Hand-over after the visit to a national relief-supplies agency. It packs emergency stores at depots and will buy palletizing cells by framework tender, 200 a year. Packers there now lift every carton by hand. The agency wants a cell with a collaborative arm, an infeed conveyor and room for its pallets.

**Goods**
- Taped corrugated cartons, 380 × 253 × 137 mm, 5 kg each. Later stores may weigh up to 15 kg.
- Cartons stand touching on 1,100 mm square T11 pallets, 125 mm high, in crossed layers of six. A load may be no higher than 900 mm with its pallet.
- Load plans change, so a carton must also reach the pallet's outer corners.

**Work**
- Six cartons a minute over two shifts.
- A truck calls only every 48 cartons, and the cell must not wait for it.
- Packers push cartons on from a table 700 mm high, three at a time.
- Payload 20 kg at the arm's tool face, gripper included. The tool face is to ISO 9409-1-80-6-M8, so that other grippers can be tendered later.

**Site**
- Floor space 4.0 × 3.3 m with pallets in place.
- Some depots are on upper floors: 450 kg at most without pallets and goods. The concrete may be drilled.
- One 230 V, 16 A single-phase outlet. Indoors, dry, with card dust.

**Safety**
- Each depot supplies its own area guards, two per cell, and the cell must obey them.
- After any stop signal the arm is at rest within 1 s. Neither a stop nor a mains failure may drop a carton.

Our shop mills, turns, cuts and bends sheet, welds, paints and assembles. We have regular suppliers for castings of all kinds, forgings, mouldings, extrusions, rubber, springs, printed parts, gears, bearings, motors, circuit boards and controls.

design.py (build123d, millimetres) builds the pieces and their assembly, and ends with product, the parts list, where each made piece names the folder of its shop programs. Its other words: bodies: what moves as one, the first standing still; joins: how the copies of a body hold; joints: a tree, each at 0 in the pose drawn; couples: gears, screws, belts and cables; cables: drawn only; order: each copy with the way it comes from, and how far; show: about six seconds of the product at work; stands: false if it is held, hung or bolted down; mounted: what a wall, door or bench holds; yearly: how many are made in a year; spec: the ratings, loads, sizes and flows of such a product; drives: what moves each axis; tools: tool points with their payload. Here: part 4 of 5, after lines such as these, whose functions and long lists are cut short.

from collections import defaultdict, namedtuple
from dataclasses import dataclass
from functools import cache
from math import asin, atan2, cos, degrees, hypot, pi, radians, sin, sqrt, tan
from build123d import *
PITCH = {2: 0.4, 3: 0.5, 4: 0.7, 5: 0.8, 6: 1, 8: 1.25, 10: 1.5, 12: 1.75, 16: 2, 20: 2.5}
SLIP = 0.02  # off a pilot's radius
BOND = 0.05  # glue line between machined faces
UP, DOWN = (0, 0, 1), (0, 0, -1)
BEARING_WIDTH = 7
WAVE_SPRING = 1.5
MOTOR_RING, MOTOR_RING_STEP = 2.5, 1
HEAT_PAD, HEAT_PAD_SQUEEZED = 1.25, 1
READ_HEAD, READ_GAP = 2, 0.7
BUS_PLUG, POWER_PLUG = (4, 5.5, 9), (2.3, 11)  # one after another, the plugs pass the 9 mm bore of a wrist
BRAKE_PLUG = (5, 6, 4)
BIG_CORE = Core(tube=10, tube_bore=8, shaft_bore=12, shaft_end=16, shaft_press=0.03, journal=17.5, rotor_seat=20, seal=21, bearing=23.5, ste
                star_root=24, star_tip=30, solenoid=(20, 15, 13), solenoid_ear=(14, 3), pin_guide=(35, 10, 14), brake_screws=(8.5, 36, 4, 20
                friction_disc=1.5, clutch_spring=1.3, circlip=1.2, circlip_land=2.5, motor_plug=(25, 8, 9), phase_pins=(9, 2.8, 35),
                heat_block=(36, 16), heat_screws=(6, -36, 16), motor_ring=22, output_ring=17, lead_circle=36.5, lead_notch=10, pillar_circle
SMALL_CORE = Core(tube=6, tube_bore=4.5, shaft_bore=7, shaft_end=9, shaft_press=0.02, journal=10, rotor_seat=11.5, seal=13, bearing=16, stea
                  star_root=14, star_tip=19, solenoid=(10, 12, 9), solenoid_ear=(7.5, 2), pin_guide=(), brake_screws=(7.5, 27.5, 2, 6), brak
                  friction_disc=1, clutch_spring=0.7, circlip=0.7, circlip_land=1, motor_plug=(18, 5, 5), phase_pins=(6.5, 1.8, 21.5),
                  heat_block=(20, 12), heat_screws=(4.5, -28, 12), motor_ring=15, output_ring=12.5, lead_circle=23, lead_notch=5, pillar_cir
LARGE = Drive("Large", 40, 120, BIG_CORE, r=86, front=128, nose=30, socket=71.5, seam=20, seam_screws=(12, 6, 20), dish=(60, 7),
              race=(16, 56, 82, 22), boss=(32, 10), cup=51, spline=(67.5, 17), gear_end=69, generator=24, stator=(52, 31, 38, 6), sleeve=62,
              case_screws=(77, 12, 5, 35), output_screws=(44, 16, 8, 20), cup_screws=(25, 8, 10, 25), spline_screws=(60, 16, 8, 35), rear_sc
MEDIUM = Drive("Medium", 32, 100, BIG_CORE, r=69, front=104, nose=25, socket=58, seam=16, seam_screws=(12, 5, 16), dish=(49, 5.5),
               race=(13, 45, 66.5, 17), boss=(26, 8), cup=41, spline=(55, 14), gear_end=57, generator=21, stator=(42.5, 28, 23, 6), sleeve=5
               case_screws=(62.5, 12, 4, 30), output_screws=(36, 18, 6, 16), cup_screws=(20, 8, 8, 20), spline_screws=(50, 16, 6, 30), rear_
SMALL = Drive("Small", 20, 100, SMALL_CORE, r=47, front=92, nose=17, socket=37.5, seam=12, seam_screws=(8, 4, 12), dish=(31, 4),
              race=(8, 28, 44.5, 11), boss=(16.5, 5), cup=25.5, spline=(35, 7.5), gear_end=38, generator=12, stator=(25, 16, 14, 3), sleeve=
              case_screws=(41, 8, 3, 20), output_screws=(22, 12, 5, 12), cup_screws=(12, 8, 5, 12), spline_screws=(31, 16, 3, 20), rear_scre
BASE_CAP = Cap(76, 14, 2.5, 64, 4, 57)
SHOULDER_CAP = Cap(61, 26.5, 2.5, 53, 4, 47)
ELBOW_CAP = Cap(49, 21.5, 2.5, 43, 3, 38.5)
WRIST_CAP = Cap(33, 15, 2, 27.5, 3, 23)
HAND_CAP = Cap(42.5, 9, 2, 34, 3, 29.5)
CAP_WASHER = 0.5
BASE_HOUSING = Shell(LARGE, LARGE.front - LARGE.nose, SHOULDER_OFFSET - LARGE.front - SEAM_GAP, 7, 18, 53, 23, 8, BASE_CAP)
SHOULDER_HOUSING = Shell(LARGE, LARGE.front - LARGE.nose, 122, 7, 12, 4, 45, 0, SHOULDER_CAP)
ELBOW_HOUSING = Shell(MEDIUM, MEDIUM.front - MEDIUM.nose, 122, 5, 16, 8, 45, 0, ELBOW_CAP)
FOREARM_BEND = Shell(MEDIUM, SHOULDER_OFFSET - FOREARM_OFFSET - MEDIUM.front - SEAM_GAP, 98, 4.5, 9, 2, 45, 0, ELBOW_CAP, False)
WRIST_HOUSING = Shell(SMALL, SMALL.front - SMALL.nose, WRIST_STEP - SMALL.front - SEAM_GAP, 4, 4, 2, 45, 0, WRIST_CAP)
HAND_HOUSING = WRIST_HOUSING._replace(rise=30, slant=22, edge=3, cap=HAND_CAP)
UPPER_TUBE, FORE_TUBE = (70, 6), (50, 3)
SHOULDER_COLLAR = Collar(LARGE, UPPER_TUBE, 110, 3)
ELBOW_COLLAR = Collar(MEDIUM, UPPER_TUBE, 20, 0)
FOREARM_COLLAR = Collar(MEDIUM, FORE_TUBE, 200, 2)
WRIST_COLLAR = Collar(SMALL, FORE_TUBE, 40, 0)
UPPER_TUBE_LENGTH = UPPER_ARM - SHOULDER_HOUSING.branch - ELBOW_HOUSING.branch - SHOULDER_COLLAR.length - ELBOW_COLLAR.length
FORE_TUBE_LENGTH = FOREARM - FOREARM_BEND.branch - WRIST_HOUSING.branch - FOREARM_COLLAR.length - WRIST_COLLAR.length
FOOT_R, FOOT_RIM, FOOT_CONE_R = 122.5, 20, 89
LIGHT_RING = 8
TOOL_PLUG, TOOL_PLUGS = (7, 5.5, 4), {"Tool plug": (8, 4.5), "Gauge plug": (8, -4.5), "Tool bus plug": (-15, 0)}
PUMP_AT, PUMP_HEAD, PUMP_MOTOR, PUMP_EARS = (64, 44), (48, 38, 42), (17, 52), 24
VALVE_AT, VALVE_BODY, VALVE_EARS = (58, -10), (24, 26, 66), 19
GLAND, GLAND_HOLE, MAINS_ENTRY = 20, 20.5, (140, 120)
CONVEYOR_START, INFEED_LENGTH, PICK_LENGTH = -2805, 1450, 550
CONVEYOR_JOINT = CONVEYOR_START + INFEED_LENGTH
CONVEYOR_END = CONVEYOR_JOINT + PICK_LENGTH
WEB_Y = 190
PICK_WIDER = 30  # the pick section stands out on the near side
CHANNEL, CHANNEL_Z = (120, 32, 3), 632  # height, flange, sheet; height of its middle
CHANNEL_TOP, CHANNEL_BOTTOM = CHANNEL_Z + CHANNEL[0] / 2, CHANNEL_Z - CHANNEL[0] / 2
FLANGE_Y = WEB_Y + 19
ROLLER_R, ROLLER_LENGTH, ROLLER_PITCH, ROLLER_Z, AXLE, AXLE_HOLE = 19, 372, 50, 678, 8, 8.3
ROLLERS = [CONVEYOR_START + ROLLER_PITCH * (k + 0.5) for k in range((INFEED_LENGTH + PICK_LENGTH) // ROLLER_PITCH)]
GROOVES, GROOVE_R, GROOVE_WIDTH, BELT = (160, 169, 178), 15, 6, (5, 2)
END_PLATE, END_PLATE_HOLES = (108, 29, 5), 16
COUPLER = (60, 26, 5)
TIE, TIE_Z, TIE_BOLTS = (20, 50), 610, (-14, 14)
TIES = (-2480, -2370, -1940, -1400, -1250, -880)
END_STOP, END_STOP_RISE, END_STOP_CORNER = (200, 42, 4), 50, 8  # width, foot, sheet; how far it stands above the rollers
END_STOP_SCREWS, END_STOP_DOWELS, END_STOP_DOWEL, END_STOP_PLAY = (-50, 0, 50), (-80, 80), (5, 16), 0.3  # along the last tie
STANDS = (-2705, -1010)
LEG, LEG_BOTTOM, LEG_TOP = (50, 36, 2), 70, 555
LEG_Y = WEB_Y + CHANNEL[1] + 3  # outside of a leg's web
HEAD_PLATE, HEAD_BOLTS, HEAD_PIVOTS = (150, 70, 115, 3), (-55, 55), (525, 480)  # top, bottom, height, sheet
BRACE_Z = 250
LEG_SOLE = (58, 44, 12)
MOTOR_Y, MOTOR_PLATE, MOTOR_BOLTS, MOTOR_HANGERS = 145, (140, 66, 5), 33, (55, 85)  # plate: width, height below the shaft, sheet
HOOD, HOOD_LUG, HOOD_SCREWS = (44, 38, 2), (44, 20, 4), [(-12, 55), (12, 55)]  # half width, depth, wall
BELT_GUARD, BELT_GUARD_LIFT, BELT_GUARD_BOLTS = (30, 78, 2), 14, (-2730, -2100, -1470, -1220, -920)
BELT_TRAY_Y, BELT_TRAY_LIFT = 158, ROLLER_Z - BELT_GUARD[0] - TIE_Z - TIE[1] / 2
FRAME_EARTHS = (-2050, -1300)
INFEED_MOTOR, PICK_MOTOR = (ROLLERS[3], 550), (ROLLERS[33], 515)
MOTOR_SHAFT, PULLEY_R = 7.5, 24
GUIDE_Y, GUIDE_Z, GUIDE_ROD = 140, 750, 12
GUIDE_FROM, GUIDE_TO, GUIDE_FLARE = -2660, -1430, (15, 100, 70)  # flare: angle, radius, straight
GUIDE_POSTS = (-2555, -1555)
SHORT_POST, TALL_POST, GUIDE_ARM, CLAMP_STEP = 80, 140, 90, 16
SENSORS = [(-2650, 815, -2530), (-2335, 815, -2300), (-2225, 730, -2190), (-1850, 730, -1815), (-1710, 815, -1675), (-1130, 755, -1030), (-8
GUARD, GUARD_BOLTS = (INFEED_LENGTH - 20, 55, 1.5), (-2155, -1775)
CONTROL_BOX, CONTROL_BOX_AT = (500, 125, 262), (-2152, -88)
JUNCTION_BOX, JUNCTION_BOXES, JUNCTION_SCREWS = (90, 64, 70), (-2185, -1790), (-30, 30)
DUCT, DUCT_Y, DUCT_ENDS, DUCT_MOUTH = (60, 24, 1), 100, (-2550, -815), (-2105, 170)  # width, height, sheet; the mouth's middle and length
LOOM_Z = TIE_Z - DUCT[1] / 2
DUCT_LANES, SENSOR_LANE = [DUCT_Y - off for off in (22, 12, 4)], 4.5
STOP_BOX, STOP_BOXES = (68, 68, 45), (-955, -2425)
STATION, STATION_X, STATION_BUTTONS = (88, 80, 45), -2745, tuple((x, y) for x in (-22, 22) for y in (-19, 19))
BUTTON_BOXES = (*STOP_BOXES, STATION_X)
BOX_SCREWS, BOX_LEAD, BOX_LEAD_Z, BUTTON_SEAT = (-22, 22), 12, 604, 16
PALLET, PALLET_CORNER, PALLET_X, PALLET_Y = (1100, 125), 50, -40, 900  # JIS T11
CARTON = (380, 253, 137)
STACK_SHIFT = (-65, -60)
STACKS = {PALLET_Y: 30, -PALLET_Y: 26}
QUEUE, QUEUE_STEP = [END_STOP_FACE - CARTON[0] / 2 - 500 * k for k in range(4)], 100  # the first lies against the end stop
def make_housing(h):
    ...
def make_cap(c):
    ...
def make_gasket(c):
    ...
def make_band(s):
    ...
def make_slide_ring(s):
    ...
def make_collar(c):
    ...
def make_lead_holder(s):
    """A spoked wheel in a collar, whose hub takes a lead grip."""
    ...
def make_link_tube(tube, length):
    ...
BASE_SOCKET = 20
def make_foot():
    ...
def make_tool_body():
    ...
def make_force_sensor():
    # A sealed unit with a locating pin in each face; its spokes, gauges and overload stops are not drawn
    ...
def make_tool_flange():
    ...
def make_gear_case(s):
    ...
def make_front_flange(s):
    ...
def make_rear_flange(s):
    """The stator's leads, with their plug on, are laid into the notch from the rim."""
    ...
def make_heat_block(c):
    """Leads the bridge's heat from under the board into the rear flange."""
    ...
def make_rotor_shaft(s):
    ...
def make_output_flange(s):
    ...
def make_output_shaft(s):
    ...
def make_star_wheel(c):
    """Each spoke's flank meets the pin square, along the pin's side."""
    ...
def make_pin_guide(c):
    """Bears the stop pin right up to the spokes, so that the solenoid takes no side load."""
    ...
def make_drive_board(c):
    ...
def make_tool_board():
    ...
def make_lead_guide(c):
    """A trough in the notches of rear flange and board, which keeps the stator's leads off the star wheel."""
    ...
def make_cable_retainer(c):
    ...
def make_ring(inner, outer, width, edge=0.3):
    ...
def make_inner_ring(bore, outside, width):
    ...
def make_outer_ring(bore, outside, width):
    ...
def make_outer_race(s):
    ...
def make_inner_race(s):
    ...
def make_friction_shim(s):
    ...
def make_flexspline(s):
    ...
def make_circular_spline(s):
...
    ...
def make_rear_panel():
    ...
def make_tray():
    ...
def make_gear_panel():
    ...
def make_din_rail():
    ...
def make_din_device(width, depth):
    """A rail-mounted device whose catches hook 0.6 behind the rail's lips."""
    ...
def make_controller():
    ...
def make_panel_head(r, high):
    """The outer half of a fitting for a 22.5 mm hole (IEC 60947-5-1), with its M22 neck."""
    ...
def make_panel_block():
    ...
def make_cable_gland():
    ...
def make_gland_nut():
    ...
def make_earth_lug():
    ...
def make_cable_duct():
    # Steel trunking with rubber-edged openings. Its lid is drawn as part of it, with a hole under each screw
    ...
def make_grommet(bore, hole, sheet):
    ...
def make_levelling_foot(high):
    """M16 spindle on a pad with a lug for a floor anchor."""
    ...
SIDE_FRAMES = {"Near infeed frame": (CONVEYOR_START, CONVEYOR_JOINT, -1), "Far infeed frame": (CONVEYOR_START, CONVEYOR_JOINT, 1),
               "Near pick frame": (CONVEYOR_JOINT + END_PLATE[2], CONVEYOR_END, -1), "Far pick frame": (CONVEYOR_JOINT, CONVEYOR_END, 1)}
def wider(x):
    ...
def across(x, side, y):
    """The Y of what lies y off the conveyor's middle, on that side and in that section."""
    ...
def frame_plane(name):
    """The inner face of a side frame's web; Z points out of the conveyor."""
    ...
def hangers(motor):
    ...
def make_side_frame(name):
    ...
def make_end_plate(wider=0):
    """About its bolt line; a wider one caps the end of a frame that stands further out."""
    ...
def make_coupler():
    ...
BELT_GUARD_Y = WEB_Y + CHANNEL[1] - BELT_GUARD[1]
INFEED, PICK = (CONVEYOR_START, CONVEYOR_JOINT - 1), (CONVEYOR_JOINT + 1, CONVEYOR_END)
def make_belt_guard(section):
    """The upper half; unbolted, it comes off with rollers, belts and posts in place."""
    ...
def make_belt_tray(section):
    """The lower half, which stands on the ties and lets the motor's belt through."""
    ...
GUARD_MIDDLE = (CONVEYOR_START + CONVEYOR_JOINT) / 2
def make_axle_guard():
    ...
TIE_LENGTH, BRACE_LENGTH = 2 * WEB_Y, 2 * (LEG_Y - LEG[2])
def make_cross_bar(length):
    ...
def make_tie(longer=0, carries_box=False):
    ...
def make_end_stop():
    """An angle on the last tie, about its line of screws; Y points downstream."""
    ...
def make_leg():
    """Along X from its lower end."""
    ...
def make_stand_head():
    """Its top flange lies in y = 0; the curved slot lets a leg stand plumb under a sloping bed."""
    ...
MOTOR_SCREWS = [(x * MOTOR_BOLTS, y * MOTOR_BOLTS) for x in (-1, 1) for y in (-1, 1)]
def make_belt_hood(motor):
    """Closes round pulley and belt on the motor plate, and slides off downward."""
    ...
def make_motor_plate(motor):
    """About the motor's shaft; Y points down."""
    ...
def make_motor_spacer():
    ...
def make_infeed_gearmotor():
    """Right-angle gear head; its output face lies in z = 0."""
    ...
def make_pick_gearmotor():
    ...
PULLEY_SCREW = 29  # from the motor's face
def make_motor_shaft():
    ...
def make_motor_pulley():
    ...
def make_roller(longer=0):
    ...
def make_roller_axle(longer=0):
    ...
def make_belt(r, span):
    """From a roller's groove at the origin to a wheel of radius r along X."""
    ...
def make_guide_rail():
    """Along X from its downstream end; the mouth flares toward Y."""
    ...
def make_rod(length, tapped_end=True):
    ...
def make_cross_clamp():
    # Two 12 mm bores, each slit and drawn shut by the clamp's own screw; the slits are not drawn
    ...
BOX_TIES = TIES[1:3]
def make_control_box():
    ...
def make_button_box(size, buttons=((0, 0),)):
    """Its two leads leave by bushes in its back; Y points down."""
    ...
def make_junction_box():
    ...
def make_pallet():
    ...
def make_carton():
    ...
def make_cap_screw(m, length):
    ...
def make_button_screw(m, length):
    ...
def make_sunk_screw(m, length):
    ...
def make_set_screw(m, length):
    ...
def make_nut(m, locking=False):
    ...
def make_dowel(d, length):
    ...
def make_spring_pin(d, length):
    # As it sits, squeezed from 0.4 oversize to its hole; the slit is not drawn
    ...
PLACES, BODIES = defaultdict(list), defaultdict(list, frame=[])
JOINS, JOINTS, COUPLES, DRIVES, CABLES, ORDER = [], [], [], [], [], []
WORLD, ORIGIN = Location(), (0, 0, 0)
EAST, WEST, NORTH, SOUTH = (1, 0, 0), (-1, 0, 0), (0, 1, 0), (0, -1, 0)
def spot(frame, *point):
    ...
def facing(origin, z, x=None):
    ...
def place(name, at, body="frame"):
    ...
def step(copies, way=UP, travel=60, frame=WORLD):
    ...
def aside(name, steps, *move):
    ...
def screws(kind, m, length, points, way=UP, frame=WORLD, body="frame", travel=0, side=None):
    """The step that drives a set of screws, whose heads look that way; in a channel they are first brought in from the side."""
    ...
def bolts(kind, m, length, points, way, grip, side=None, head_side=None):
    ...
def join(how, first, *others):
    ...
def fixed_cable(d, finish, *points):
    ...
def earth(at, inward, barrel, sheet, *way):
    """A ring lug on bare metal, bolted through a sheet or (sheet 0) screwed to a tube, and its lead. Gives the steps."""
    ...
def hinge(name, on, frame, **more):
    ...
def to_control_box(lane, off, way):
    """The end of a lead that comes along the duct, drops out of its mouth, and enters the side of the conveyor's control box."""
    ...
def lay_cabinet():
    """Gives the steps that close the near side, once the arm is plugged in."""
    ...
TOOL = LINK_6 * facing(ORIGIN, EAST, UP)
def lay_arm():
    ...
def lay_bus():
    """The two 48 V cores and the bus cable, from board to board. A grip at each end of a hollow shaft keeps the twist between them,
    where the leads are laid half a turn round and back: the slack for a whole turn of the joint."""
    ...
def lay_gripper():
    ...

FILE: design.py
def lay_stand(x):
    sheet, steps, feet = HEAD_PLATE[3], [step(place("Pick brace" if wider(x) else "Infeed brace", Pos(x, -wider(x) / 2, BRACE_Z)))], []
    for side in (-1, 1):
        out, y, name = (0, side, 0), across(x, side, LEG_Y - LEG[1] / 2), f"leg {len(PLACES['Leg']) + 1}"
        leg, sole = place("Leg", facing((x, across(x, side, LEG_Y), LEG_BOTTOM), (0, -side, 0), UP)), place("Leg sole", Pos(x, y, LEG_BOTTOM - LEG_SOLE[2]))
        head = place("Stand head", facing((x, across(x, side, LEG_Y + sheet), CHANNEL_BOTTOM), (0, -side, 0), (side, 0, 0)))
        foot, nut = place("Levelling foot", Pos(x, y, 0) * Rot(0, 0, 90 - 90 * side)), place("Nut M16", facing((x, y, LEG_BOTTOM - LEG_SOLE[2]), DOWN))
        join("weld", leg, sole)  # MAG
        steps += [*aside(name, [step(leg), step(sole, DOWN), *aside(name + " foot", [step(foot), step(nut, UP, 100)], DOWN, 90), step(head, out),
                                *bolts("Button", 8, 16, [(x, across(x, side, LEG_Y + sheet), z) for z in HEAD_PIVOTS], out, sheet + LEG[2])], out),
                  screws("Button", 8, 16, [(x, across(x, side, LEG_Y), BRACE_Z + dz) for dz in TIE_BOLTS], out)]
    ORDER.extend(aside(f"stand {STANDS.index(x) + 1}", steps))


def lay_side(side):
    sheet, out = CHANNEL[2], (0, side, 0)
    for name, (start, end, its_side) in SIDE_FRAMES.items():
        if its_side == side:
            frame = place(name, frame_plane(name).location)
            y = across(end, side, FLANGE_Y)
            first = ("Step plate", CONVEYOR_JOINT, -FLANGE_Y, EAST) if name == "Near pick frame" else ("End plate", start, y, EAST)
            plates = [place(plate, facing((x, y, CHANNEL_Z), way, out)) for plate, x, y, way in (first, ("End plate", end, y, WEST))]
            join("weld", frame, *plates)  # MAG
            ORDER.extend(aside(name.lower(), [step(frame), step(plates[0], WEST), step(plates[1], EAST)], out))
    ORDER.extend(bolts("Cap", 8, 25, [(CONVEYOR_JOINT + END_PLATE[2], side * FLANGE_Y, CHANNEL_Z + way * END_PLATE_HOLES) for way in (-1, 1)], EAST, 2 * END_PLATE[2], out, NORTH)
                 + bolts("Button", 8, 20, [(x + dx, across(x, side, FLANGE_Y), CHANNEL_BOTTOM - HEAD_PLATE[3]) for x in STANDS for dx in HEAD_BOLTS], DOWN, sheet + HEAD_PLATE[3], out))
    return screws("Button", 8, 16, [(x, across(x, side, WEB_Y + sheet), TIE_Z + dz) for x in TIES for dz in TIE_BOLTS], out)


def lay_section(name, motor, first, last, rollers):
    """A gearmotor drives one roller, and short belts pass the drive on from roller to roller."""
    (x, z), joint, driven = motor, name.lower() + " drive", ROLLERS.index(motor[0])
    at = facing((x, MOTOR_Y, z), NORTH, EAST)
    case, shaft, pulley = place(name + " gearmotor", at), place(name + " gearmotor shaft", at, joint), place("Motor pulley", at, joint)
    ORDER.extend([step([place("Motor spacer", facing((hx, WEB_Y, hz), SOUTH)) for hx, hz in hangers(motor)], SOUTH),
                  *aside(joint, [step([case, shaft]), step(place(name + " motor plate", at), NORTH), screws("Cap", 6, 16, [(*p, MOTOR_PLATE[2]) for p in MOTOR_SCREWS], UP, at), step(pulley, NORTH),
                                 screws("Set", 6, 10, [(0, MOTOR_SHAFT + 9, PULLEY_SCREW)], NORTH, at, joint)], SOUTH, 40),
                  *bolts("Cap", 8, 60, [(hx, WEB_Y + CHANNEL[2], hz) for hx, hz in hangers(motor)], NORTH, WEB_Y + CHANNEL[2] - MOTOR_Y)])
    hinge(joint, "frame", at)
    DRIVES.append({"joint": joint, "by": [case, shaft], "rated": 10, "peak": 16, "speed": 378, "brake": name == "Pick"})
    belts = [place(name + " motor belt", facing((x, GROOVES[0], ROLLER_Z), NORTH, DOWN))]
    COUPLES.append({"follows": f"roller {driven + 1}", "drive": joint, "between": [rollers[driven], pulley], "belt": belts[0]})
    for k in (*range(driven + 1, last), *range(driven - 1, first - 1, -1)):
        leader = k - 1 if k > driven else k + 1
        left = min(k, leader)
        belts.append(place("Roller belt", facing((ROLLERS[left], GROOVES[1 + left % 2], ROLLER_Z), NORTH, EAST)))
        COUPLES.append({"follows": f"roller {k + 1}", "drive": f"roller {leader + 1}", "between": [rollers[k], rollers[leader]], "belt": belts[-1]})
    return belts


def lay_post(name, x, side, floor, z):
    post, clamp = place(name, Pos(x, side * FLANGE_Y, floor)), place("Cross clamp", Pos(x, side * FLANGE_Y, z))
    join("clamp", clamp, post)
    ORDER.extend([step(post), screws("Cap", 6, 16, [(x, side * FLANGE_Y, CHANNEL_TOP - CHANNEL[2])], DOWN, travel=70, side=(0, side, 0)), step(clamp)])
    return clamp


def lay_end_stop(tie):
    """Gives the steps that fit the stop to its tie on the bench, and bring both to the frame."""
    (d, length), sheet, seat = END_STOP_DOWEL, END_STOP[2], facing((TIES[-1], 0, TIE_Z + TIE[1] / 2), UP, SOUTH)
    dowels = [place(f"Dowel {d}x{length}", seat * Pos(x, 0, sheet - length)) for x in END_STOP_DOWELS]
    join("press", tie, *dowels)
    return aside("end stop", [step(tie), step(dowels), step(place("End stop", seat)), screws("Button", 8, 20, [(x, 0, sheet) for x in END_STOP_SCREWS], UP, seat)], SOUTH)

def lay_conveyor():
    for x in STANDS:
        lay_stand(x)
    tie_screws, box_top = lay_side(1), TIE_Z - TIE[1] / 2
    ties = {x: place("Box tie" if x in BOX_TIES else "Pick tie" if wider(x) else "Cross tie", Pos(x, -wider(x) / 2, TIE_Z)) for x in TIES}
    ORDER.extend([step([ties[x] for x in TIES[:-1]], SOUTH), *lay_end_stop(ties[TIES[-1]]), tie_screws,
                  step(place("Conveyor control box", Pos(*CONTROL_BOX_AT, box_top)), DOWN),
                  screws("Button", 6, 60, [(x, CONTROL_BOX_AT[1] + y, box_top + TIE[1]) for x in BOX_TIES for y in (-40, 40)])])
    for x, start in zip(FRAME_EARTHS, (FRAME_EARTHS[0], CONTROL_BOX_AT[0] + 220)):
        ORDER.extend(earth((x, WEB_Y, TIE_Z), SOUTH, DOWN, CHANNEL[2], ((start, CONTROL_BOX_AT[1] + CONTROL_BOX[1] / 2, box_top - 30), NORTH), ((x, WEB_Y - 50, box_top - 30), NORTH)))
    rollers, axles, split = [], [], INFEED_LENGTH // ROLLER_PITCH
    for k, x in enumerate(ROLLERS):
        at = facing((x, 0, ROLLER_Z), NORTH, EAST)
        rollers.append(place("Pick roller" if wider(x) else "Roller", at, f"roller {k + 1}"))
        axles.append(place("Pick roller axle" if wider(x) else "Roller axle", at))
        hinge(f"roller {k + 1}", "frame", at)
    belts = lay_section("Pick", PICK_MOTOR, split, len(ROLLERS), rollers)
    ORDER.extend([step(place("Cable duct", Pos(DUCT_ENDS[0], DUCT_Y, LOOM_Z)), WEST, DUCT_ENDS[1] - CONVEYOR_START + 20),
                  screws("Button", 4, 8, [(x, DUCT_Y, TIE_Z - DUCT[2]) for x in TIES], DOWN, travel=60)])
    belts += lay_section("Infeed", INFEED_MOTOR, 0, split, rollers)
    (infeed, pick), sheet, tie_top = (facing((start, BELT_GUARD_Y, ROLLER_Z), NORTH, EAST) for start, _ in (INFEED, PICK)), BELT_GUARD[2], box_top + TIE[1]
    ORDER.extend([step([place("Tray spacer", Pos(x, BELT_TRAY_Y, tie_top)) for x in TIES]), step([place("Belt tray", infeed), place("Pick belt tray", pick)]),
                  screws("Button", 6, 30, [(x, BELT_TRAY_Y, tie_top + BELT_TRAY_LIFT + sheet) for x in TIES])])
    ORDER.extend(step(pair, SOUTH, 70) for pair in zip(rollers, axles))
    ORDER.append({"put": belts, "in_place": "threaded"})  # each closed belt is slipped over its roller's head as that roller goes in
    ORDER.extend([step([place("Guard spacer", Pos(x, FLANGE_Y, CHANNEL_TOP)) for x in BELT_GUARD_BOLTS]), step([place("Belt guard", infeed), place("Pick belt guard", pick)]),
                  *bolts("Button", 6, 30, [(x, FLANGE_Y, CHANNEL_TOP + BELT_GUARD_LIFT + sheet) for x in BELT_GUARD_BOLTS], UP, sheet + BELT_GUARD_LIFT + CHANNEL[2], NORTH)])
    for x in BUTTON_BOXES:
        at = facing((x, WEB_Y + CHANNEL[2], CHANNEL_Z), NORTH, EAST)
        box, size, button, seats = ("Conveyor stop box", STOP_BOX, "Conveyor stop button", [(0, 0)]) if x in STOP_BOXES else ("Button station", STATION, "Push button", STATION_BUTTONS)
        ORDER.extend([step(place(box, at), NORTH), screws("Button", 4, 10, [(dx, 0, -CHANNEL[2]) for dx in BOX_SCREWS], DOWN, at),
                      step([place(button, at * Pos(*p, size[2])) for p in seats], NORTH)])
    ORDER.append(lay_side(-1))
    for x in (CONVEYOR_JOINT, CONVEYOR_END - END_PLATE[2]):
        at = facing((x, -FLANGE_Y - PICK_WIDER, CHANNEL_Z), WEST, SOUTH)
        ORDER.extend([step(place("Coupler", at), SOUTH), *bolts("Cap", 8, 20, [spot(at, 0, way * END_PLATE_HOLES, COUPLER[2]) for way in (-1, 1)], WEST, COUPLER[2] + END_PLATE[2], SOUTH, SOUTH)])
    for name, (x, z) in (("Infeed", INFEED_MOTOR), ("Pick", PICK_MOTOR)):
        at = facing((x, MOTOR_Y + MOTOR_PLATE[2], z), NORTH, EAST)
        ORDER.extend([step(place(name + " belt hood", at), DOWN, 220), screws("Button", 4, 8, [(*p, HOOD_LUG[2]) for p in HOOD_SCREWS], UP, at)])

    guard_top = CHANNEL_TOP + GUARD[2]
    for x in JUNCTION_BOXES:
        y = JUNCTION_BOX[1] / 2 - 13 - FLANGE_Y
        ORDER.extend([step(place("Junction box", Pos(x, y, CHANNEL_BOTTOM)), DOWN), screws("Button", 5, 10, [(x + dx, -FLANGE_Y, CHANNEL_BOTTOM + CHANNEL[2]) for dx in JUNCTION_SCREWS])])
    ORDER.extend([step(place("Axle guard", facing((GUARD_MIDDLE, -FLANGE_Y, guard_top), DOWN, EAST)), UP, 80),
                  screws("Cap", 6, 16, [(x, -FLANGE_Y, CHANNEL_TOP - CHANNEL[2]) for x in GUARD_BOLTS], DOWN, travel=70, side=SOUTH),
                  step([place("Nut M6", Pos(x, -FLANGE_Y, guard_top)) for x in GUARD_BOLTS])])
    for side, floor in ((-1, guard_top), (1, CHANNEL_TOP)):
        rail = place("Guide rail", facing((GUIDE_TO, side * GUIDE_Y, GUIDE_Z), (0, 0, -side), WEST))
        arms = [place("Guide arm", facing((x + CLAMP_STEP, side * (GUIDE_Y + GUIDE_ROD / 2), GUIDE_Z), (0, side, 0))) for x in GUIDE_POSTS]
        join("weld", rail, *arms)  # TIG
        for x, arm in zip(GUIDE_POSTS, arms):
            join("clamp", lay_post("Short post", x, side, floor, GUIDE_Z), arm)
        ORDER.extend(aside(rail.lower(), [step(rail), step(arms, (0, side, 0))], (0, -side, 0)))

    box_x, box_y = CONTROL_BOX_AT
    for k, (x, z, hole) in enumerate(SENSORS):
        clamp = lay_post("Tall post" if z > CHANNEL_TOP + SHORT_POST else "Short post", x, 1, CHANNEL_TOP, z)
        sensor, grommet = place("Photo sensor", facing((x + CLAMP_STEP, FLANGE_Y - 20, z), NORTH)), place("Lead grommet", facing((hole, WEB_Y, LOOM_Z), NORTH))
        join("clamp", clamp, sensor)
        join("snap", grommet, "Far infeed frame-1" if hole < CONVEYOR_JOINT else "Far pick frame-1")
        ORDER.append(step([sensor, grommet], NORTH))
        way, lane = 1 if hole < DUCT_MOUTH[0] else -1, DUCT_Y + SENSOR_LANE * (4 - abs(k - 3))
        fixed_cable(4, "black plastic", ((x + CLAMP_STEP, FLANGE_Y + 35, z), NORTH), ((x + CLAMP_STEP, FLANGE_Y + 51, z - 16), DOWN), ((hole, FLANGE_Y + 35, LOOM_Z + 20), DOWN),
                    ((hole, FLANGE_Y + 15, LOOM_Z), SOUTH), ((hole, lane + 16, LOOM_Z), SOUTH), ((hole + 16 * way, lane, LOOM_Z), (way, 0, 0)),
                    *to_control_box(lane, 6 * k - 26, way))
    level, near = CHANNEL_BOTTOM - 35, JUNCTION_BOX[1] - 13 - FLANGE_Y
    fixed_cable(8, "grey plastic", ((INFEED_MOTOR[0] + 50, 100, level), EAST), ((box_x - 200, box_y + CONTROL_BOX[1] / 2, level), SOUTH))
    fixed_cable(8, "grey plastic", ((PICK_MOTOR[0] - 70, -120, PICK_MOTOR[1]), WEST), ((JUNCTION_BOXES[1] + JUNCTION_BOX[0] / 2, near - 12, level), WEST))
    fixed_cable(8, "grey plastic", ((JUNCTION_BOXES[1], near, level), NORTH), ((box_x + CONTROL_BOX[0] / 2, box_y + 20, level), WEST))
    fixed_cable(8, "grey plastic", ((JUNCTION_BOXES[0], near, level), NORTH), ((JUNCTION_BOXES[0], box_y - CONTROL_BOX[1] / 2, level), NORTH))


def lies(name, at, way, travel):
    JOINTS.append({"name": name, "type": "slide", "on": "frame", "moves": name, "at": at, "axis": way, "range": [0, travel], "loose": True})
    return name


def lay_cartons():
    length, width, high = CARTON
    for y, count in STACKS.items():
        load = lies("far pallet" if y > 0 else "near pallet", (PALLET_X, y, 0), UP, 100)
        below = [(place("Pallet", Pos(PALLET_X, y, 0), load), 0, 0)]
        ORDER.append(step(below[0][0]))
        for layer in range(-(-count // 6)):
            slots = [(a * length / 2, b * (2 * length - width) / 2) for a in (-1, 1) for b in (1, 0, -1)][:count - 6 * layer]
            laid = []
            for u, v in (slot[::-1] if layer % 2 else slot for slot in slots):
                carton = place("Carton", Pos(PALLET_X + STACK_SHIFT[0] + u, y + STACK_SHIFT[1] + v, PALLET[1] + layer * high) * Rot(0, 0, 90 * (layer % 2)), load)
                join("rests", carton, *[other for other, a, b in below if max(abs(a - u), abs(b - v)) < (length + width) / 2])
                ORDER.append(step(carton, UP, high + 20))
                laid.append((carton, u, v))
            below = laid
    for k, x in enumerate(QUEUE):
        at = (x, 0, ROLLER_Z + ROLLER_R)
        ORDER.append(step(place("Carton", Pos(*at), lies(f"carton {k + 1}", at, EAST if k else UP, QUEUE_STEP)), UP, high + 20))


NEAR_PANEL = lay_cabinet()
lay_arm()
ORDER.extend(NEAR_PANEL)
lay_bus()
HELD_CARTON = lay_gripper()
lay_conveyor()
lay_cartons()
ORDER.append(step(HELD_CARTON, UP, 40, TOOL))


if __name__ == "__main__":
    assembly = Compound(children=[
        *[at * make_foot() for at in PLACES["Foot"]],  # Foot
        *[at * make_ring(LARGE.rim + BOND, FOOT_CONE_R - 1.5, LIGHT_RING, 1) for at in PLACES["Light ring"]],  # Light ring
        *[at * make_round_socket(BASE_SOCKET, 20) for at in PLACES["Base socket"]],  # Base socket
        *[at * make_round_plug(*BASE_PLUG) for at in PLACES["Robot cable plug"]],  # Robot cable plug
        *[at * make_housing(BASE_HOUSING) for at in PLACES["Base housing"]],  # Base housing
        *[at * make_housing(SHOULDER_HOUSING) for at in PLACES["Shoulder housing"]],  # Shoulder housing
        *[at * make_housing(ELBOW_HOUSING) for at in PLACES["Elbow housing"]],  # Elbow housing
        *[at * make_housing(FOREARM_BEND) for at in PLACES["Forearm bend"]],  # Forearm bend
        *[at * make_housing(WRIST_HOUSING) for at in PLACES["Wrist housing"]],  # Wrist housing
        *[at * make_housing(HAND_HOUSING) for at in PLACES["Hand housing"]],  # Hand housing
        *[at * make_cap(BASE_CAP) for at in PLACES["Base cap"]],  # Base cap
        *[at * make_gasket(BASE_CAP) for at in PLACES["Base gasket"]],  # Base gasket
        *[at * make_cap(SHOULDER_CAP) for at in PLACES["Shoulder cap"]],  # Shoulder cap
        *[at * make_gasket(SHOULDER_CAP) for at in PLACES["Shoulder gasket"]],  # Shoulder gasket
        *[at * make_cap(ELBOW_CAP) for at in PLACES["Elbow cap"]],  # Elbow cap
        *[at * make_gasket(ELBOW_CAP) for at in PLACES["Elbow gasket"]],  # Elbow gasket
        *[at * make_cap(WRIST_CAP) for at in PLACES["Wrist cap"]],  # Wrist cap
        *[at * make_gasket(WRIST_CAP) for at in PLACES["Wrist gasket"]],  # Wrist gasket
        *[at * make_cap(HAND_CAP) for at in PLACES["Hand cap"]],  # Hand cap
        *[at * make_gasket(HAND_CAP) for at in PLACES["Hand gasket"]],  # Hand gasket
        *[at * make_ring(1.55, 3, CAP_WASHER, 0) for at in PLACES["Sealing washer M3"]],  # Sealing washer M3
        *[at * make_ring(2.05, 4, CAP_WASHER, 0) for at in PLACES["Sealing washer M4"]],  # Sealing washer M4
        *[at * make_collar(SHOULDER_COLLAR) for at in PLACES["Shoulder collar"]],  # Shoulder collar
        *[at * make_collar(ELBOW_COLLAR) for at in PLACES["Elbow collar"]],  # Elbow collar
        *[at * make_collar(FOREARM_COLLAR) for at in PLACES["Forearm collar"]],  # Forearm collar
        *[at * make_collar(WRIST_COLLAR) for at in PLACES["Wrist collar"]],  # Wrist collar
        *[at * make_lead_holder(LARGE) for at in PLACES["Large lead holder"]],  # Large lead holder
        *[at * make_lead_holder(MEDIUM) for at in PLACES["Medium lead holder"]],  # Medium lead holder
        *[at * make_lead_holder(SMALL) for at in PLACES["Small lead holder"]],  # Small lead holder
        *[at * make_link_tube(UPPER_TUBE, UPPER_TUBE_LENGTH) for at in PLACES["Upper arm tube"]],  # Upper arm tube
        *[at * make_link_tube(FORE_TUBE, FORE_TUBE_LENGTH) for at in PLACES["Forearm tube"]],  # Forearm tube
        *[at * make_gear_case(LARGE) for at in PLACES["Large gear case"]],  # Large gear case
        *[at * make_front_flange(LARGE) for at in PLACES["Large front flange"]],  # Large front flange
        *[at * make_rear_flange(LARGE) for at in PLACES["Large rear flange"]],  # Large rear flange
        *[at * make_rotor_shaft(LARGE) for at in PLACES["Large rotor shaft"]],  # Large rotor shaft
        *[at * make_clutch_spring(LARGE) for at in PLACES["Large clutch spring"]],  # Large clutch spring
        *[at * make_friction_shim(LARGE) for at in PLACES["Large friction shim"]],  # Large friction shim
        *[at * make_output_flange(LARGE) for at in PLACES["Large output flange"]],  # Large output flange
        *[at * make_output_shaft(LARGE) for at in PLACES["Large output shaft"]],  # Large output shaft
        *[at * make_band(LARGE) for at in PLACES["Large band"]],  # Large band
        *[at * make_slide_ring(LARGE) for at in PLACES["Large slide ring"]],  # Large slide ring
        *[at * make_stator(LARGE) for at in PLACES["Large stator"]],  # Large stator
        *[at * make_rotor(LARGE) for at in PLACES["Large rotor"]],  # Large rotor
        *[at * make_circular_spline(LARGE) for at in PLACES["Large circular spline"]],  # Large circular spline
        *[at * make_flexspline(LARGE) for at in PLACES["Large flexspline"]],  # Large flexspline
        *[at * make_wave_generator(LARGE) for at in PLACES["Large wave generator"]],  # Large wave generator
        *[at * make_outer_race(LARGE) for at in PLACES["Large outer race"]],  # Large outer race
        *[at * make_inner_race(LARGE) for at in PLACES["Large inner race"]],  # Large inner race
        *[at * make_gear_case(MEDIUM) for at in PLACES["Medium gear case"]],  # Medium gear case
        *[at * make_front_flange(MEDIUM) for at in PLACES["Medium front flange"]],  # Medium front flange
        *[at * make_rear_flange(MEDIUM) for at in PLACES["Medium rear flange"]],  # Medium rear flange
        *[at * make_rotor_shaft(MEDIUM) for at in PLACES["Medium rotor shaft"]],  # Medium rotor shaft
        *[at * make_clutch_spring(MEDIUM) for at in PLACES["Medium clutch spring"]],  # Medium clutch spring
        *[at * make_friction_shim(MEDIUM) for at in PLACES["Medium friction shim"]],  # Medium friction shim
        *[at * make_output_flange(MEDIUM) for at in PLACES["Medium output flange"]],  # Medium output flange
        *[at * make_output_shaft(MEDIUM) for at in PLACES["Medium output shaft"]],  # Medium output shaft
        *[at * make_band(MEDIUM) for at in PLACES["Medium band"]],  # Medium band
        *[at * make_slide_ring(MEDIUM) for at in PLACES["Medium slide ring"]],  # Medium slide ring
        *[at * make_stator(MEDIUM) for at in PLACES["Medium stator"]],  # Medium stator
        *[at * make_rotor(MEDIUM) for at in PLACES["Medium rotor"]],  # Medium rotor
        *[at * make_circular_spline(MEDIUM) for at in PLACES["Medium circular spline"]],  # Medium circular spline
        *[at * make_flexspline(MEDIUM) for at in PLACES["Medium flexspline"]],  # Medium flexspline
        *[at * make_wave_generator(MEDIUM) for at in PLACES["Medium wave generator"]],  # Medium wave generator
        *[at * make_outer_race(MEDIUM) for at in PLACES["Medium outer race"]],  # Medium outer race
        *[at * make_inner_race(MEDIUM) for at in PLACES["Medium inner race"]],  # Medium inner race
        *[at * make_gear_case(SMALL) for at in PLACES["Small gear case"]],  # Small gear case
        *[at * make_front_flange(SMALL) for at in PLACES["Small front flange"]],  # Small front flange
        *[at * make_rear_flange(SMALL) for at in PLACES["Small rear flange"]],  # Small rear flange
        *[at * make_rotor_shaft(SMALL) for at in PLACES["Small rotor shaft"]],  # Small rotor shaft
        *[at * make_clutch_spring(SMALL) for at in PLACES["Small clutch spring"]],  # Small clutch spring
        *[at * make_friction_shim(SMALL) for at in PLACES["Small friction shim"]],  # Small friction shim
        *[at * make_output_flange(SMALL) for at in PLACES["Small output flange"]],  # Small output flange
        *[at * make_output_shaft(SMALL) for at in PLACES["Small output shaft"]],  # Small output shaft
        *[at * make_band(SMALL) for at in PLACES["Small band"]],  # Small band
        *[at * make_slide_ring(SMALL) for at in PLACES["Small slide ring"]],  # Small slide ring
        *[at * make_stator(SMALL) for at in PLACES["Small stator"]],  # Small stator
        *[at * make_rotor(SMALL) for at in PLACES["Small rotor"]],  # Small rotor
        *[at * make_circular_spline(SMALL) for at in PLACES["Small circular spline"]],  # Small circular spline
        *[at * make_flexspline(SMALL) for at in PLACES["Small flexspline"]],  # Small flexspline
        *[at * make_wave_generator(SMALL) for at in PLACES["Small wave generator"]],  # Small wave generator
        *[at * make_outer_race(SMALL) for at in PLACES["Small outer race"]],  # Small outer race
        *[at * make_inner_race(SMALL) for at in PLACES["Small inner race"]],  # Small inner race
        *[at * make_star_wheel(BIG_CORE) for at in PLACES["Arm star wheel"]],  # Arm star wheel
        *[at * make_friction_disc(BIG_CORE) for at in PLACES["Arm friction disc"]],  # Arm friction disc
        *[at * make_circlip(BIG_CORE) for at in PLACES["Arm circlip"]],  # Arm circlip
        *[at * make_heat_block(BIG_CORE) for at in PLACES["Arm heat block"]],  # Arm heat block
        *[at * make_block(*BIG_CORE.heat_block, HEAT_PAD) for at in PLACES["Arm heat pad"]],  # Arm heat pad
        *[at * make_drive_board(BIG_CORE) for at in PLACES["Arm drive board"]],  # Arm drive board
        *[at * make_cable_retainer(BIG_CORE) for at in PLACES["Arm cable retainer"]],  # Arm cable retainer
        *[at * make_inner_ring(BIG_CORE.journal, BIG_CORE.bearing, BEARING_WIDTH) for at in PLACES["Arm motor bearing inner"]],  # Arm motor bearing inner
        *[at * make_inner_ring(BIG_CORE.tube, BIG_CORE.shaft_end, BIG_CORE.steady_width) for at in PLACES["Arm steady bearing inner"]],  # Arm steady bearing inner
        *[at * make_outer_ring(BIG_CORE.journal, BIG_CORE.bearing, BEARING_WIDTH) for at in PLACES["Arm motor bearing outer"]],  # Arm motor bearing outer
        *[at * make_outer_ring(BIG_CORE.tube, BIG_CORE.shaft_end, BIG_CORE.steady_width) for at in PLACES["Arm steady bearing outer"]],  # Arm steady bearing outer
        *[at * make_ring(BIG_CORE.bearing - 2.6, BIG_CORE.bearing - 0.2, WAVE_SPRING, 0) for at in PLACES["Arm wave spring"]],  # Arm wave spring
        *[at * make_shaft_seal(BIG_CORE) for at in PLACES["Arm shaft seal"]],  # Arm shaft seal
        *[at * make_shaft_seal(SMALL_CORE) for at in PLACES["Arm inner seal"]],  # Arm inner seal
        *[at * make_pin_guide(BIG_CORE) for at in PLACES["Pin guide"]],  # Pin guide
        *[at * make_brake_solenoid(BIG_CORE) for at in PLACES["Arm brake solenoid"]],  # Arm brake solenoid
        *[at * make_brake_pin(BIG_CORE) for at in PLACES["Arm brake pin"]],  # Arm brake pin
        *[at * make_lead_guide(BIG_CORE) for at in PLACES["Arm lead guide"]],  # Arm lead guide
        *[at * make_lead_grip(ARM_LEADS) for at in PLACES["Arm lead grip"]],  # Arm lead grip
        *[at * make_lead_grip(ELBOW_LEADS) for at in PLACES["Elbow lead grip"]],  # Elbow lead grip
        *[at * make_ring(BIG_CORE.shaft_end - MOTOR_RING_STEP + SLIP, BIG_CORE.motor_ring, MOTOR_RING, 0.2) for at in PLACES["Arm motor encoder ring"]],  # Arm motor encoder ring
        *[at * make_output_ring(BIG_CORE) for at in PLACES["Arm output encoder ring"]],  # Arm output encoder ring
        *[at * make_star_wheel(SMALL_CORE) for at in PLACES["Wrist star wheel"]],  # Wrist star wheel
        *[at * make_friction_disc(SMALL_CORE) for at in PLACES["Wrist friction disc"]],  # Wrist friction disc
        *[at * make_circlip(SMALL_CORE) for at in PLACES["Wrist circlip"]],  # Wrist circlip
        *[at * make_heat_block(SMALL_CORE) for at in PLACES["Wrist heat block"]],  # Wrist heat block
        *[at * make_block(*SMALL_CORE.heat_block, HEAT_PAD) for at in PLACES["Wrist heat pad"]],  # Wrist heat pad
        *[at * make_drive_board(SMALL_CORE) for at in PLACES["Wrist drive board"]],  # Wrist drive board
        *[at * make_cable_retainer(SMALL_CORE) for at in PLACES["Wrist cable retainer"]],  # Wrist cable retainer
        *[at * make_inner_ring(SMALL_CORE.journal, SMALL_CORE.bearing, BEARING_WIDTH) for at in PLACES["Wrist motor bearing inner"]],  # Wrist motor bearing inner
        *[at * make_inner_ring(SMALL_CORE.tube, SMALL_CORE.shaft_end, SMALL_CORE.steady_width) for at in PLACES["Wrist steady bearing inner"]],  # Wrist steady bearing inner
        *[at * make_outer_ring(SMALL_CORE.journal, SMALL_CORE.bearing, BEARING_WIDTH) for at in PLACES["Wrist motor bearing outer"]],  # Wrist motor bearing outer
        *[at * make_outer_ring(SMALL_CORE.tube, SMALL_CORE.shaft_end, SMALL_CORE.steady_width) for at in PLACES["Wrist steady bearing outer"]],  # Wrist steady bearing outer
        *[at * make_ring(SMALL_CORE.bearing - 2.6, SMALL_CORE.bearing - 0.2, WAVE_SPRING, 0) for at in PLACES["Wrist wave spring"]],  # Wrist wave spring
        *[at * make_shaft_seal(SMALL_CORE) for at in PLACES["Wrist shaft seal"]],  # Wrist shaft seal
        *[at * make_brake_solenoid(SMALL_CORE) for at in PLACES["Wrist brake solenoid"]],  # Wrist brake solenoid
        *[at * make_brake_pin(SMALL_CORE) for at in PLACES["Wrist brake pin"]],  # Wrist brake pin
        *[at * make_lead_guide(SMALL_CORE) for at in PLACES["Wrist lead guide"]],  # Wrist lead guide
        *[at * make_lead_grip(WRIST_LEADS) for at in PLACES["Wrist lead grip"]],  # Wrist lead grip
        *[at * make_lead_grip(HAND_LEADS) for at in PLACES["Hand lead grip"]],  # Hand lead grip
        *[at * make_ring(SMALL_CORE.shaft_end - MOTOR_RING_STEP + SLIP, SMALL_CORE.motor_ring, MOTOR_RING, 0.2) for at in PLACES["Wrist motor encoder ring"]],  # Wrist motor encoder ring
        *[at * make_output_ring(SMALL_CORE) for at in PLACES["Wrist output encoder ring"]],  # Wrist output encoder ring
        *[at * make_block(8, 12, READ_HEAD) for at in PLACES["Motor read head"]],  # Motor read head
        *[at * make_block(8, 12, READ_HEAD) for at in PLACES["Output read head"]],  # Output read head
        *[at * make_plug(*BUS_PLUG) for at in PLACES["Bus plug"]],  # Bus plug
        *[at * make_power_plug() for at in PLACES["Power plug"]],  # Power plug
        *[at * make_plug(*BIG_CORE.motor_plug) for at in PLACES["Arm motor plug"]],  # Arm motor plug
        *[at * make_plug(*SMALL_CORE.motor_plug) for at in PLACES["Wrist motor plug"]],  # Wrist motor plug
        *[at * make_plug(*BRAKE_PLUG) for at in PLACES["Brake plug"]],  # Brake plug
        *[at * make_plug(*TOOL_PLUG) for at in PLACES["Tool plug"]],  # Tool plug
        *[at * make_plug(*TOOL_PLUG) for at in PLACES["Gauge plug"]],  # Gauge plug
        *[at * make_plug(*TOOL_PLUG) for at in PLACES["Tool bus plug"]],  # Tool bus plug
        *[at * make_pillar(12) for at in PLACES["Pillar 12 mm"]],  # Pillar 12 mm
        *[at * make_pillar(13) for at in PLACES["Pillar 13 mm"]],  # Pillar 13 mm
        *[at * make_pillar(17) for at in PLACES["Pillar 17 mm"]],  # Pillar 17 mm
        *[at * make_tool_flange() for at in PLACES["Tool flange"]],  # Tool flange
        *[at * make_tool_board() for at in PLACES["Tool board"]],  # Tool board
        *[at * make_tool_body() for at in PLACES["Tool body"]],  # Tool body
        *[at * make_force_sensor() for at in PLACES["Force sensor"]],  # Force sensor
        *[at * make_tool_socket() for at in PLACES["Tool socket"]],  # Tool socket
        *[at * make_gripper_plug() for at in PLACES["Gripper plug"]],  # Gripper plug
        *[at * make_adapter() for at in PLACES["Gripper adapter"]],  # Gripper adapter
        *[at * make_stem() for at in PLACES["Stem"]],  # Stem
        *[at * make_pad_post() for at in PLACES["Pad post"]],  # Pad post
        *[at * make_suction_plate() for at in PLACES["Suction plate"]],  # Suction plate
        *[at * make_suction_skirt() for at in PLACES["Suction skirt"]],  # Suction skirt
        *[at * make_suction_lip() for at in PLACES["Suction lip"]],  # Suction lip
        *[at * make_manifold_unit(PUMP_HEAD, PUMP_EARS) for at in PLACES["Vacuum pump head"]],  # Vacuum pump head
        *[at * make_ring(2, *PUMP_MOTOR, 1.5) for at in PLACES["Vacuum pump motor"]],  # Vacuum pump motor
        *[at * make_manifold_unit(VALVE_BODY, VALVE_EARS) for at in PLACES["Release valve"]],  # Release valve
        *[at * make_frame_tube("Corner post") for at in PLACES["Corner post"]],  # Corner post
        *[at * make_frame_tube("Top rail") for at in PLACES["Top rail"]],  # Top rail
        *[at * make_frame_tube("Bottom rail") for at in PLACES["Bottom rail"]],  # Bottom rail
        *[at * make_frame_tube("Top end rail") for at in PLACES["Top end rail"]],  # Top end rail
        *[at * make_frame_tube("Bottom end rail") for at in PLACES["Bottom end rail"]],  # Bottom end rail
        *[at * make_frame_tube("Bearer") for at in PLACES["Bearer"]],  # Bearer

        *[at * make_sole(POST_SOLE) for at in PLACES["Post sole"]],  # Post sole
        *[at * make_deck() for at in PLACES["Deck"]],  # Deck
        *[at * make_arm_plate() for at in PLACES["Arm plate"]],  # Arm plate
        *[at * make_side_panel() for at in PLACES["Side panel"]],  # Side panel
        *[at * make_front_panel() for at in PLACES["Front panel"]],  # Front panel
        *[at * make_rear_panel() for at in PLACES["Rear panel"]],  # Rear panel
        *[at * make_tray() for at in PLACES["Tray"]],  # Tray
        *[at * make_gear_panel() for at in PLACES["Gear panel"]],  # Gear panel
        *[at * make_levelling_foot(130) for at in PLACES["Levelling foot"]],  # Levelling foot
        *[at * make_controller() for at in PLACES["Controller"]],  # Controller
        *[at * make_din_rail() for at in PLACES["DIN rail"]],  # DIN rail
        *[at * make_din_device(36, 75) for at in PLACES["Circuit breaker"]],  # Circuit breaker
        *[at * make_din_device(45, 75) for at in PLACES["Conveyor contactor"]],  # Conveyor contactor
        *[at * make_din_device(22.5, 75) for at in PLACES["Safety relay"]],  # Safety relay
        *[at * make_din_device(48, 75) for at in PLACES["Supply terminals"]],  # Supply terminals
        *[at * make_din_device(24, 75) for at in PLACES["Cable terminals"]],  # Cable terminals
        *[at * make_din_device(70, 110) for at in PLACES["Control supply"]],  # Control supply
        *[at * make_din_device(18, 75) for at in PLACES["Fuse terminals"]],  # Fuse terminals
        *[at * make_panel_head(20, 32) for at in PLACES["Stop button"]],  # Stop button
        *[at * make_panel_block() for at in PLACES["Stop button block"]],  # Stop button block
        *[at * make_panel_head(22, 28) for at in PLACES["Isolator"]],  # Isolator
        *[at * make_panel_block() for at in PLACES["Isolator block"]],  # Isolator block
        *[at * make_panel_head(12, 14) for at in PLACES["Push button"]],  # Push button
        *[at * make_button_box(STATION, STATION_BUTTONS) for at in PLACES["Button station"]],  # Button station
        *[at * make_round_socket(GLAND, GLAND) for at in PLACES["Pendant socket"]],  # Pendant socket
        *[at * make_round_socket(GLAND, GLAND) for at in PLACES["Guard socket"]],  # Guard socket
        *[at * make_button_box(STOP_BOX) for at in PLACES["Conveyor stop box"]],  # Conveyor stop box
        *[at * make_panel_head(20, 32) for at in PLACES["Conveyor stop button"]],  # Conveyor stop button
        *[at * make_side_frame("Near infeed frame") for at in PLACES["Near infeed frame"]],  # Near infeed frame
        *[at * make_side_frame("Far infeed frame") for at in PLACES["Far infeed frame"]],  # Far infeed frame
        *[at * make_side_frame("Near pick frame") for at in PLACES["Near pick frame"]],  # Near pick frame
        *[at * make_side_frame("Far pick frame") for at in PLACES["Far pick frame"]],  # Far pick frame
        *[at * make_end_plate() for at in PLACES["End plate"]],  # End plate
        *[at * make_axle_guard() for at in PLACES["Axle guard"]],  # Axle guard
        *[at * make_end_plate(PICK_WIDER) for at in PLACES["Step plate"]],  # Step plate
        *[at * make_coupler() for at in PLACES["Coupler"]],  # Coupler
        *[at * make_belt_guard(INFEED) for at in PLACES["Belt guard"]],  # Belt guard
        *[at * make_belt_guard(PICK) for at in PLACES["Pick belt guard"]],  # Pick belt guard
        *[at * make_belt_tray(INFEED) for at in PLACES["Belt tray"]],  # Belt tray
        *[at * make_belt_tray(PICK) for at in PLACES["Pick belt tray"]],  # Pick belt tray
        *[at * make_ring(3.3, 9, BELT_TRAY_LIFT) for at in PLACES["Tray spacer"]],  # Tray spacer
        *[at * make_ring(3.3, 9, BELT_GUARD_LIFT) for at in PLACES["Guard spacer"]],  # Guard spacer
        *[at * make_motor_plate(INFEED_MOTOR) for at in PLACES["Infeed motor plate"]],  # Infeed motor plate
        *[at * make_belt_hood(INFEED_MOTOR) for at in PLACES["Infeed belt hood"]],  # Infeed belt hood
        *[at * make_motor_plate(PICK_MOTOR) for at in PLACES["Pick motor plate"]],  # Pick motor plate
        *[at * make_belt_hood(PICK_MOTOR) for at in PLACES["Pick belt hood"]],  # Pick belt hood
        *[at * make_tie() for at in PLACES["Cross tie"]],  # Cross tie
        *[at * make_tie(0, True) for at in PLACES["Box tie"]],  # Box tie
        *[at * make_tie(PICK_WIDER) for at in PLACES["Pick tie"]],  # Pick tie
        *[at * make_end_stop() for at in PLACES["End stop"]],  # End stop
        *[at * make_cross_bar(BRACE_LENGTH) for at in PLACES["Infeed brace"]],  # Infeed brace
        *[at * make_cross_bar(BRACE_LENGTH + PICK_WIDER) for at in PLACES["Pick brace"]],  # Pick brace
        *[at * make_leg() for at in PLACES["Leg"]],  # Leg
        *[at * make_sole(LEG_SOLE) for at in PLACES["Leg sole"]],  # Leg sole
        *[at * make_stand_head() for at in PLACES["Stand head"]],  # Stand head
        *[at * make_motor_spacer() for at in PLACES["Motor spacer"]],  # Motor spacer
        *[at * make_guide_rail() for at in PLACES["Guide rail"]],  # Guide rail
        *[at * make_rod(GUIDE_ARM, False) for at in PLACES["Guide arm"]],  # Guide arm
        *[at * make_rod(SHORT_POST) for at in PLACES["Short post"]],  # Short post
        *[at * make_rod(TALL_POST) for at in PLACES["Tall post"]],  # Tall post
        *[at * make_cross_clamp() for at in PLACES["Cross clamp"]],  # Cross clamp
        *[at * make_rod(55, False) for at in PLACES["Photo sensor"]],  # Photo sensor
        *[at * make_roller() for at in PLACES["Roller"]],  # Roller
        *[at * make_roller_axle() for at in PLACES["Roller axle"]],  # Roller axle
        *[at * make_roller(PICK_WIDER) for at in PLACES["Pick roller"]],  # Pick roller
        *[at * make_roller_axle(PICK_WIDER) for at in PLACES["Pick roller axle"]],  # Pick roller axle
        *[at * make_belt(GROOVE_R, ROLLER_PITCH) for at in PLACES["Roller belt"]],  # Roller belt
        *[at * make_infeed_gearmotor() for at in PLACES["Infeed gearmotor"]],  # Infeed gearmotor
        *[at * make_motor_shaft() for at in PLACES["Infeed gearmotor shaft"]],  # Infeed gearmotor shaft
        *[at * make_belt(PULLEY_R, ROLLER_Z - INFEED_MOTOR[1]) for at in PLACES["Infeed motor belt"]],  # Infeed motor belt
        *[at * make_pick_gearmotor() for at in PLACES["Pick gearmotor"]],  # Pick gearmotor
        *[at * make_motor_shaft() for at in PLACES["Pick gearmotor shaft"]],  # Pick gearmotor shaft
        *[at * make_belt(PULLEY_R, ROLLER_Z - PICK_MOTOR[1]) for at in PLACES["Pick motor belt"]],  # Pick motor belt
        *[at * make_motor_pulley() for at in PLACES["Motor pulley"]],  # Motor pulley
        *[at * make_control_box() for at in PLACES["Conveyor control box"]],  # Conveyor control box
        *[at * make_junction_box() for at in PLACES["Junction box"]],  # Junction box
        *[at * make_cable_gland() for at in PLACES["Cable gland"]],  # Cable gland
        *[at * make_gland_nut() for at in PLACES["Gland nut"]],  # Gland nut
        *[at * make_earth_lug() for at in PLACES["Earth lug"]],  # Earth lug
        *[at * make_cable_duct() for at in PLACES["Cable duct"]],  # Cable duct
        *[at * make_grommet(4.4, 8, CHANNEL[2]) for at in PLACES["Lead grommet"]],  # Lead grommet
        *[at * make_pallet() for at in PLACES["Pallet"]],  # Pallet
        *[at * make_carton() for at in PLACES["Carton"]],  # Carton
        *[at * make_button_screw(3, 6) for at in PLACES["Button screw M3x6"]],  # Button screw M3x6
        *[at * make_button_screw(3, 8) for at in PLACES["Button screw M3x8"]],  # Button screw M3x8
        *[at * make_button_screw(3, 10) for at in PLACES["Button screw M3x10"]],  # Button screw M3x10
        *[at * make_button_screw(4, 6) for at in PLACES["Button screw M4x6"]],  # Button screw M4x6
        *[at * make_button_screw(4, 8) for at in PLACES["Button screw M4x8"]],  # Button screw M4x8
        *[at * make_button_screw(4, 10) for at in PLACES["Button screw M4x10"]],  # Button screw M4x10
        *[at * make_button_screw(4, 20) for at in PLACES["Button screw M4x20"]],  # Button screw M4x20
        *[at * make_button_screw(5, 10) for at in PLACES["Button screw M5x10"]],  # Button screw M5x10
        *[at * make_button_screw(5, 12) for at in PLACES["Button screw M5x12"]],  # Button screw M5x12
        *[at * make_button_screw(6, 30) for at in PLACES["Button screw M6x30"]],  # Button screw M6x30
        *[at * make_button_screw(6, 60) for at in PLACES["Button screw M6x60"]],  # Button screw M6x60
        *[at * make_button_screw(8, 16) for at in PLACES["Button screw M8x16"]],  # Button screw M8x16
        *[at * make_button_screw(8, 20) for at in PLACES["Button screw M8x20"]],  # Button screw M8x20
        *[at * make_cap_screw(2, 6) for at in PLACES["Cap screw M2x6"]],  # Cap screw M2x6
        *[at * make_cap_screw(3, 8) for at in PLACES["Cap screw M3x8"]],  # Cap screw M3x8
        *[at * make_cap_screw(3, 12) for at in PLACES["Cap screw M3x12"]],  # Cap screw M3x12
        *[at * make_cap_screw(3, 20) for at in PLACES["Cap screw M3x20"]],  # Cap screw M3x20
        *[at * make_cap_screw(4, 12) for at in PLACES["Cap screw M4x12"]],  # Cap screw M4x12
        *[at * make_cap_screw(4, 14) for at in PLACES["Cap screw M4x14"]],  # Cap screw M4x14
        *[at * make_cap_screw(4, 30) for at in PLACES["Cap screw M4x30"]],  # Cap screw M4x30
        *[at * make_cap_screw(5, 12) for at in PLACES["Cap screw M5x12"]],  # Cap screw M5x12
        *[at * make_cap_screw(5, 20) for at in PLACES["Cap screw M5x20"]],  # Cap screw M5x20
        *[at * make_cap_screw(5, 35) for at in PLACES["Cap screw M5x35"]],  # Cap screw M5x35
        *[at * make_cap_screw(6, 16) for at in PLACES["Cap screw M6x16"]],  # Cap screw M6x16
        *[at * make_cap_screw(6, 30) for at in PLACES["Cap screw M6x30"]],  # Cap screw M6x30
        *[at * make_cap_screw(8, 12) for at in PLACES["Cap screw M8x12"]],  # Cap screw M8x12
        *[at * make_cap_screw(8, 20) for at in PLACES["Cap screw M8x20"]],  # Cap screw M8x20
        *[at * make_cap_screw(8, 25) for at in PLACES["Cap screw M8x25"]],  # Cap screw M8x25
        *[at * make_cap_screw(8, 35) for at in PLACES["Cap screw M8x35"]],  # Cap screw M8x35
        *[at * make_cap_screw(8, 60) for at in PLACES["Cap screw M8x60"]],  # Cap screw M8x60
        *[at * make_cap_screw(10, 25) for at in PLACES["Cap screw M10x25"]],  # Cap screw M10x25
        *[at * make_cap_screw(10, 30) for at in PLACES["Cap screw M10x30"]],  # Cap screw M10x30
        *[at * make_dowel(3, 10) for at in PLACES["Dowel 3x10"]],  # Dowel 3x10
        *[at * make_dowel(4, 16) for at in PLACES["Dowel 4x16"]],  # Dowel 4x16
        *[at * make_dowel(5, 16) for at in PLACES["Dowel 5x16"]],  # Dowel 5x16
        *[at * make_dowel(8, 16) for at in PLACES["Dowel 8x16"]],  # Dowel 8x16
        *[at * make_nut(4, True) for at in PLACES["Locknut M4"]],  # Locknut M4
        *[at * make_nut(5, True) for at in PLACES["Locknut M5"]],  # Locknut M5
        *[at * make_nut(6, True) for at in PLACES["Locknut M6"]],  # Locknut M6
        *[at * make_nut(8, True) for at in PLACES["Locknut M8"]],  # Locknut M8
        *[at * make_nut(6) for at in PLACES["Nut M6"]],  # Nut M6
        *[at * make_nut(16) for at in PLACES["Nut M16"]],  # Nut M16
        *[at * make_set_screw(3, 6) for at in PLACES["Set screw M3x6"]],  # Set screw M3x6
        *[at * make_set_screw(6, 10) for at in PLACES["Set screw M6x10"]],  # Set screw M6x10
        *[at * make_spring_pin(4, 12) for at in PLACES["Spring pin 4x12"]],  # Spring pin 4x12
        *[at * make_spring_pin(5, 16) for at in PLACES["Spring pin 5x16"]],  # Spring pin 5x16
        *[at * make_spring_pin(6, 20) for at in PLACES["Spring pin 6x20"]],  # Spring pin 6x20
        *[at * make_spring_pin(8, 10) for at in PLACES["Spring pin 8x10"]],  # Spring pin 8x10
        *[at * make_sunk_screw(3, 12) for at in PLACES["Sunk screw M3x12"]],  # Sunk screw M3x12
        *[at * make_sunk_screw(3, 16) for at in PLACES["Sunk screw M3x16"]],  # Sunk screw M3x16
        *[at * make_sunk_screw(4, 12) for at in PLACES["Sunk screw M4x12"]],  # Sunk screw M4x12
        *[at * make_sunk_screw(5, 12) for at in PLACES["Sunk screw M5x12"]],  # Sunk screw M5x12
        *[at * make_sunk_screw(5, 16) for at in PLACES["Sunk screw M5x16"]],  # Sunk screw M5x16
        *[at * make_sunk_screw(6, 20) for at in PLACES["Sunk screw M6x20"]],  # Sunk screw M6x20
        *[at * make_sunk_screw(12, 30) for at in PLACES["Sunk screw M12x30"]],  # Sunk screw M12x30
    ])

# ================================================================ product
ALUMINIUM, STEEL, STAINLESS = "aluminium 6061-T6", "mild steel S235", "stainless steel 304"
BRIGHT, JOINT_GREY, TEAL, BLACK = "aluminium", "#b4b5b7 paint", "#4fe3e6 plastic", "black paint"
CABINET_GREY, BLUE, ZINC = "#9a9b9b paint", "#1f6aa5 paint", "zinc steel"
PUMP = "rotary vane vacuum pump 24 V 50 W, 40 l/min, 70 kPa, with filter and check valve"
BOXED_STOP, BOXED_BUTTONS = "emergency stop button in a box, 2 NC, 24 V", "control station with four lit push buttons, 1 NO each, 24 V"
ARM_SOLENOID, WRIST_SOLENOID = (f"spring-applied brake pin solenoid 48 V {watts} W, hardened {2 * c.brake_pin:g} mm pin, {c.brake_stroke} mm stroke" for c, watts in ((BIG_CORE, 5), (SMALL_CORE, 3)))
ROLLER, PICK_ROLLER = (f"conveyor roller 38x{ROLLER_LENGTH + more} with two ball bearings, poly-V head and sprung 8 mm axle" for more in (0, PICK_WIDER))
INFEED_GEARMOTOR, PICK_GEARMOTOR = "right-angle gear motor 230 V 90 W, 63 rpm", "in-line gear motor with brake 230 V 90 W, 63 rpm"
MOTOR_TORQUES = {"Large": (7.6, 14), "Medium": (3.5, 7), "Small": (0.8, 1.7)}
STANDARDS = {"Cap": "ISO4762", "Button": "ISO7380", "Sunk": "ISO10642", "Set": "ISO4026", "Nut": "ISO4032", "Locknut": "ISO10511", "Dowel": "ISO2338"}


def made(folder, material, finish):
    return {"folder": folder, "material": material, "finish": finish}


def bought(name, finish, grams, threads=None, **more):
    return {"bought": name, "finish": finish, "grams": grams, **({"threads": threads} if threads else {}), **more}


def thread(is_male, d, start, end, pitch=None):
    return {"male": is_male, "d": d, "pitch": pitch or PITCH[d], "from": list(start), "to": list(end)}


def male(d, length, pitch=None):
    return [thread(True, d, ORIGIN, (0, 0, -length), pitch)]
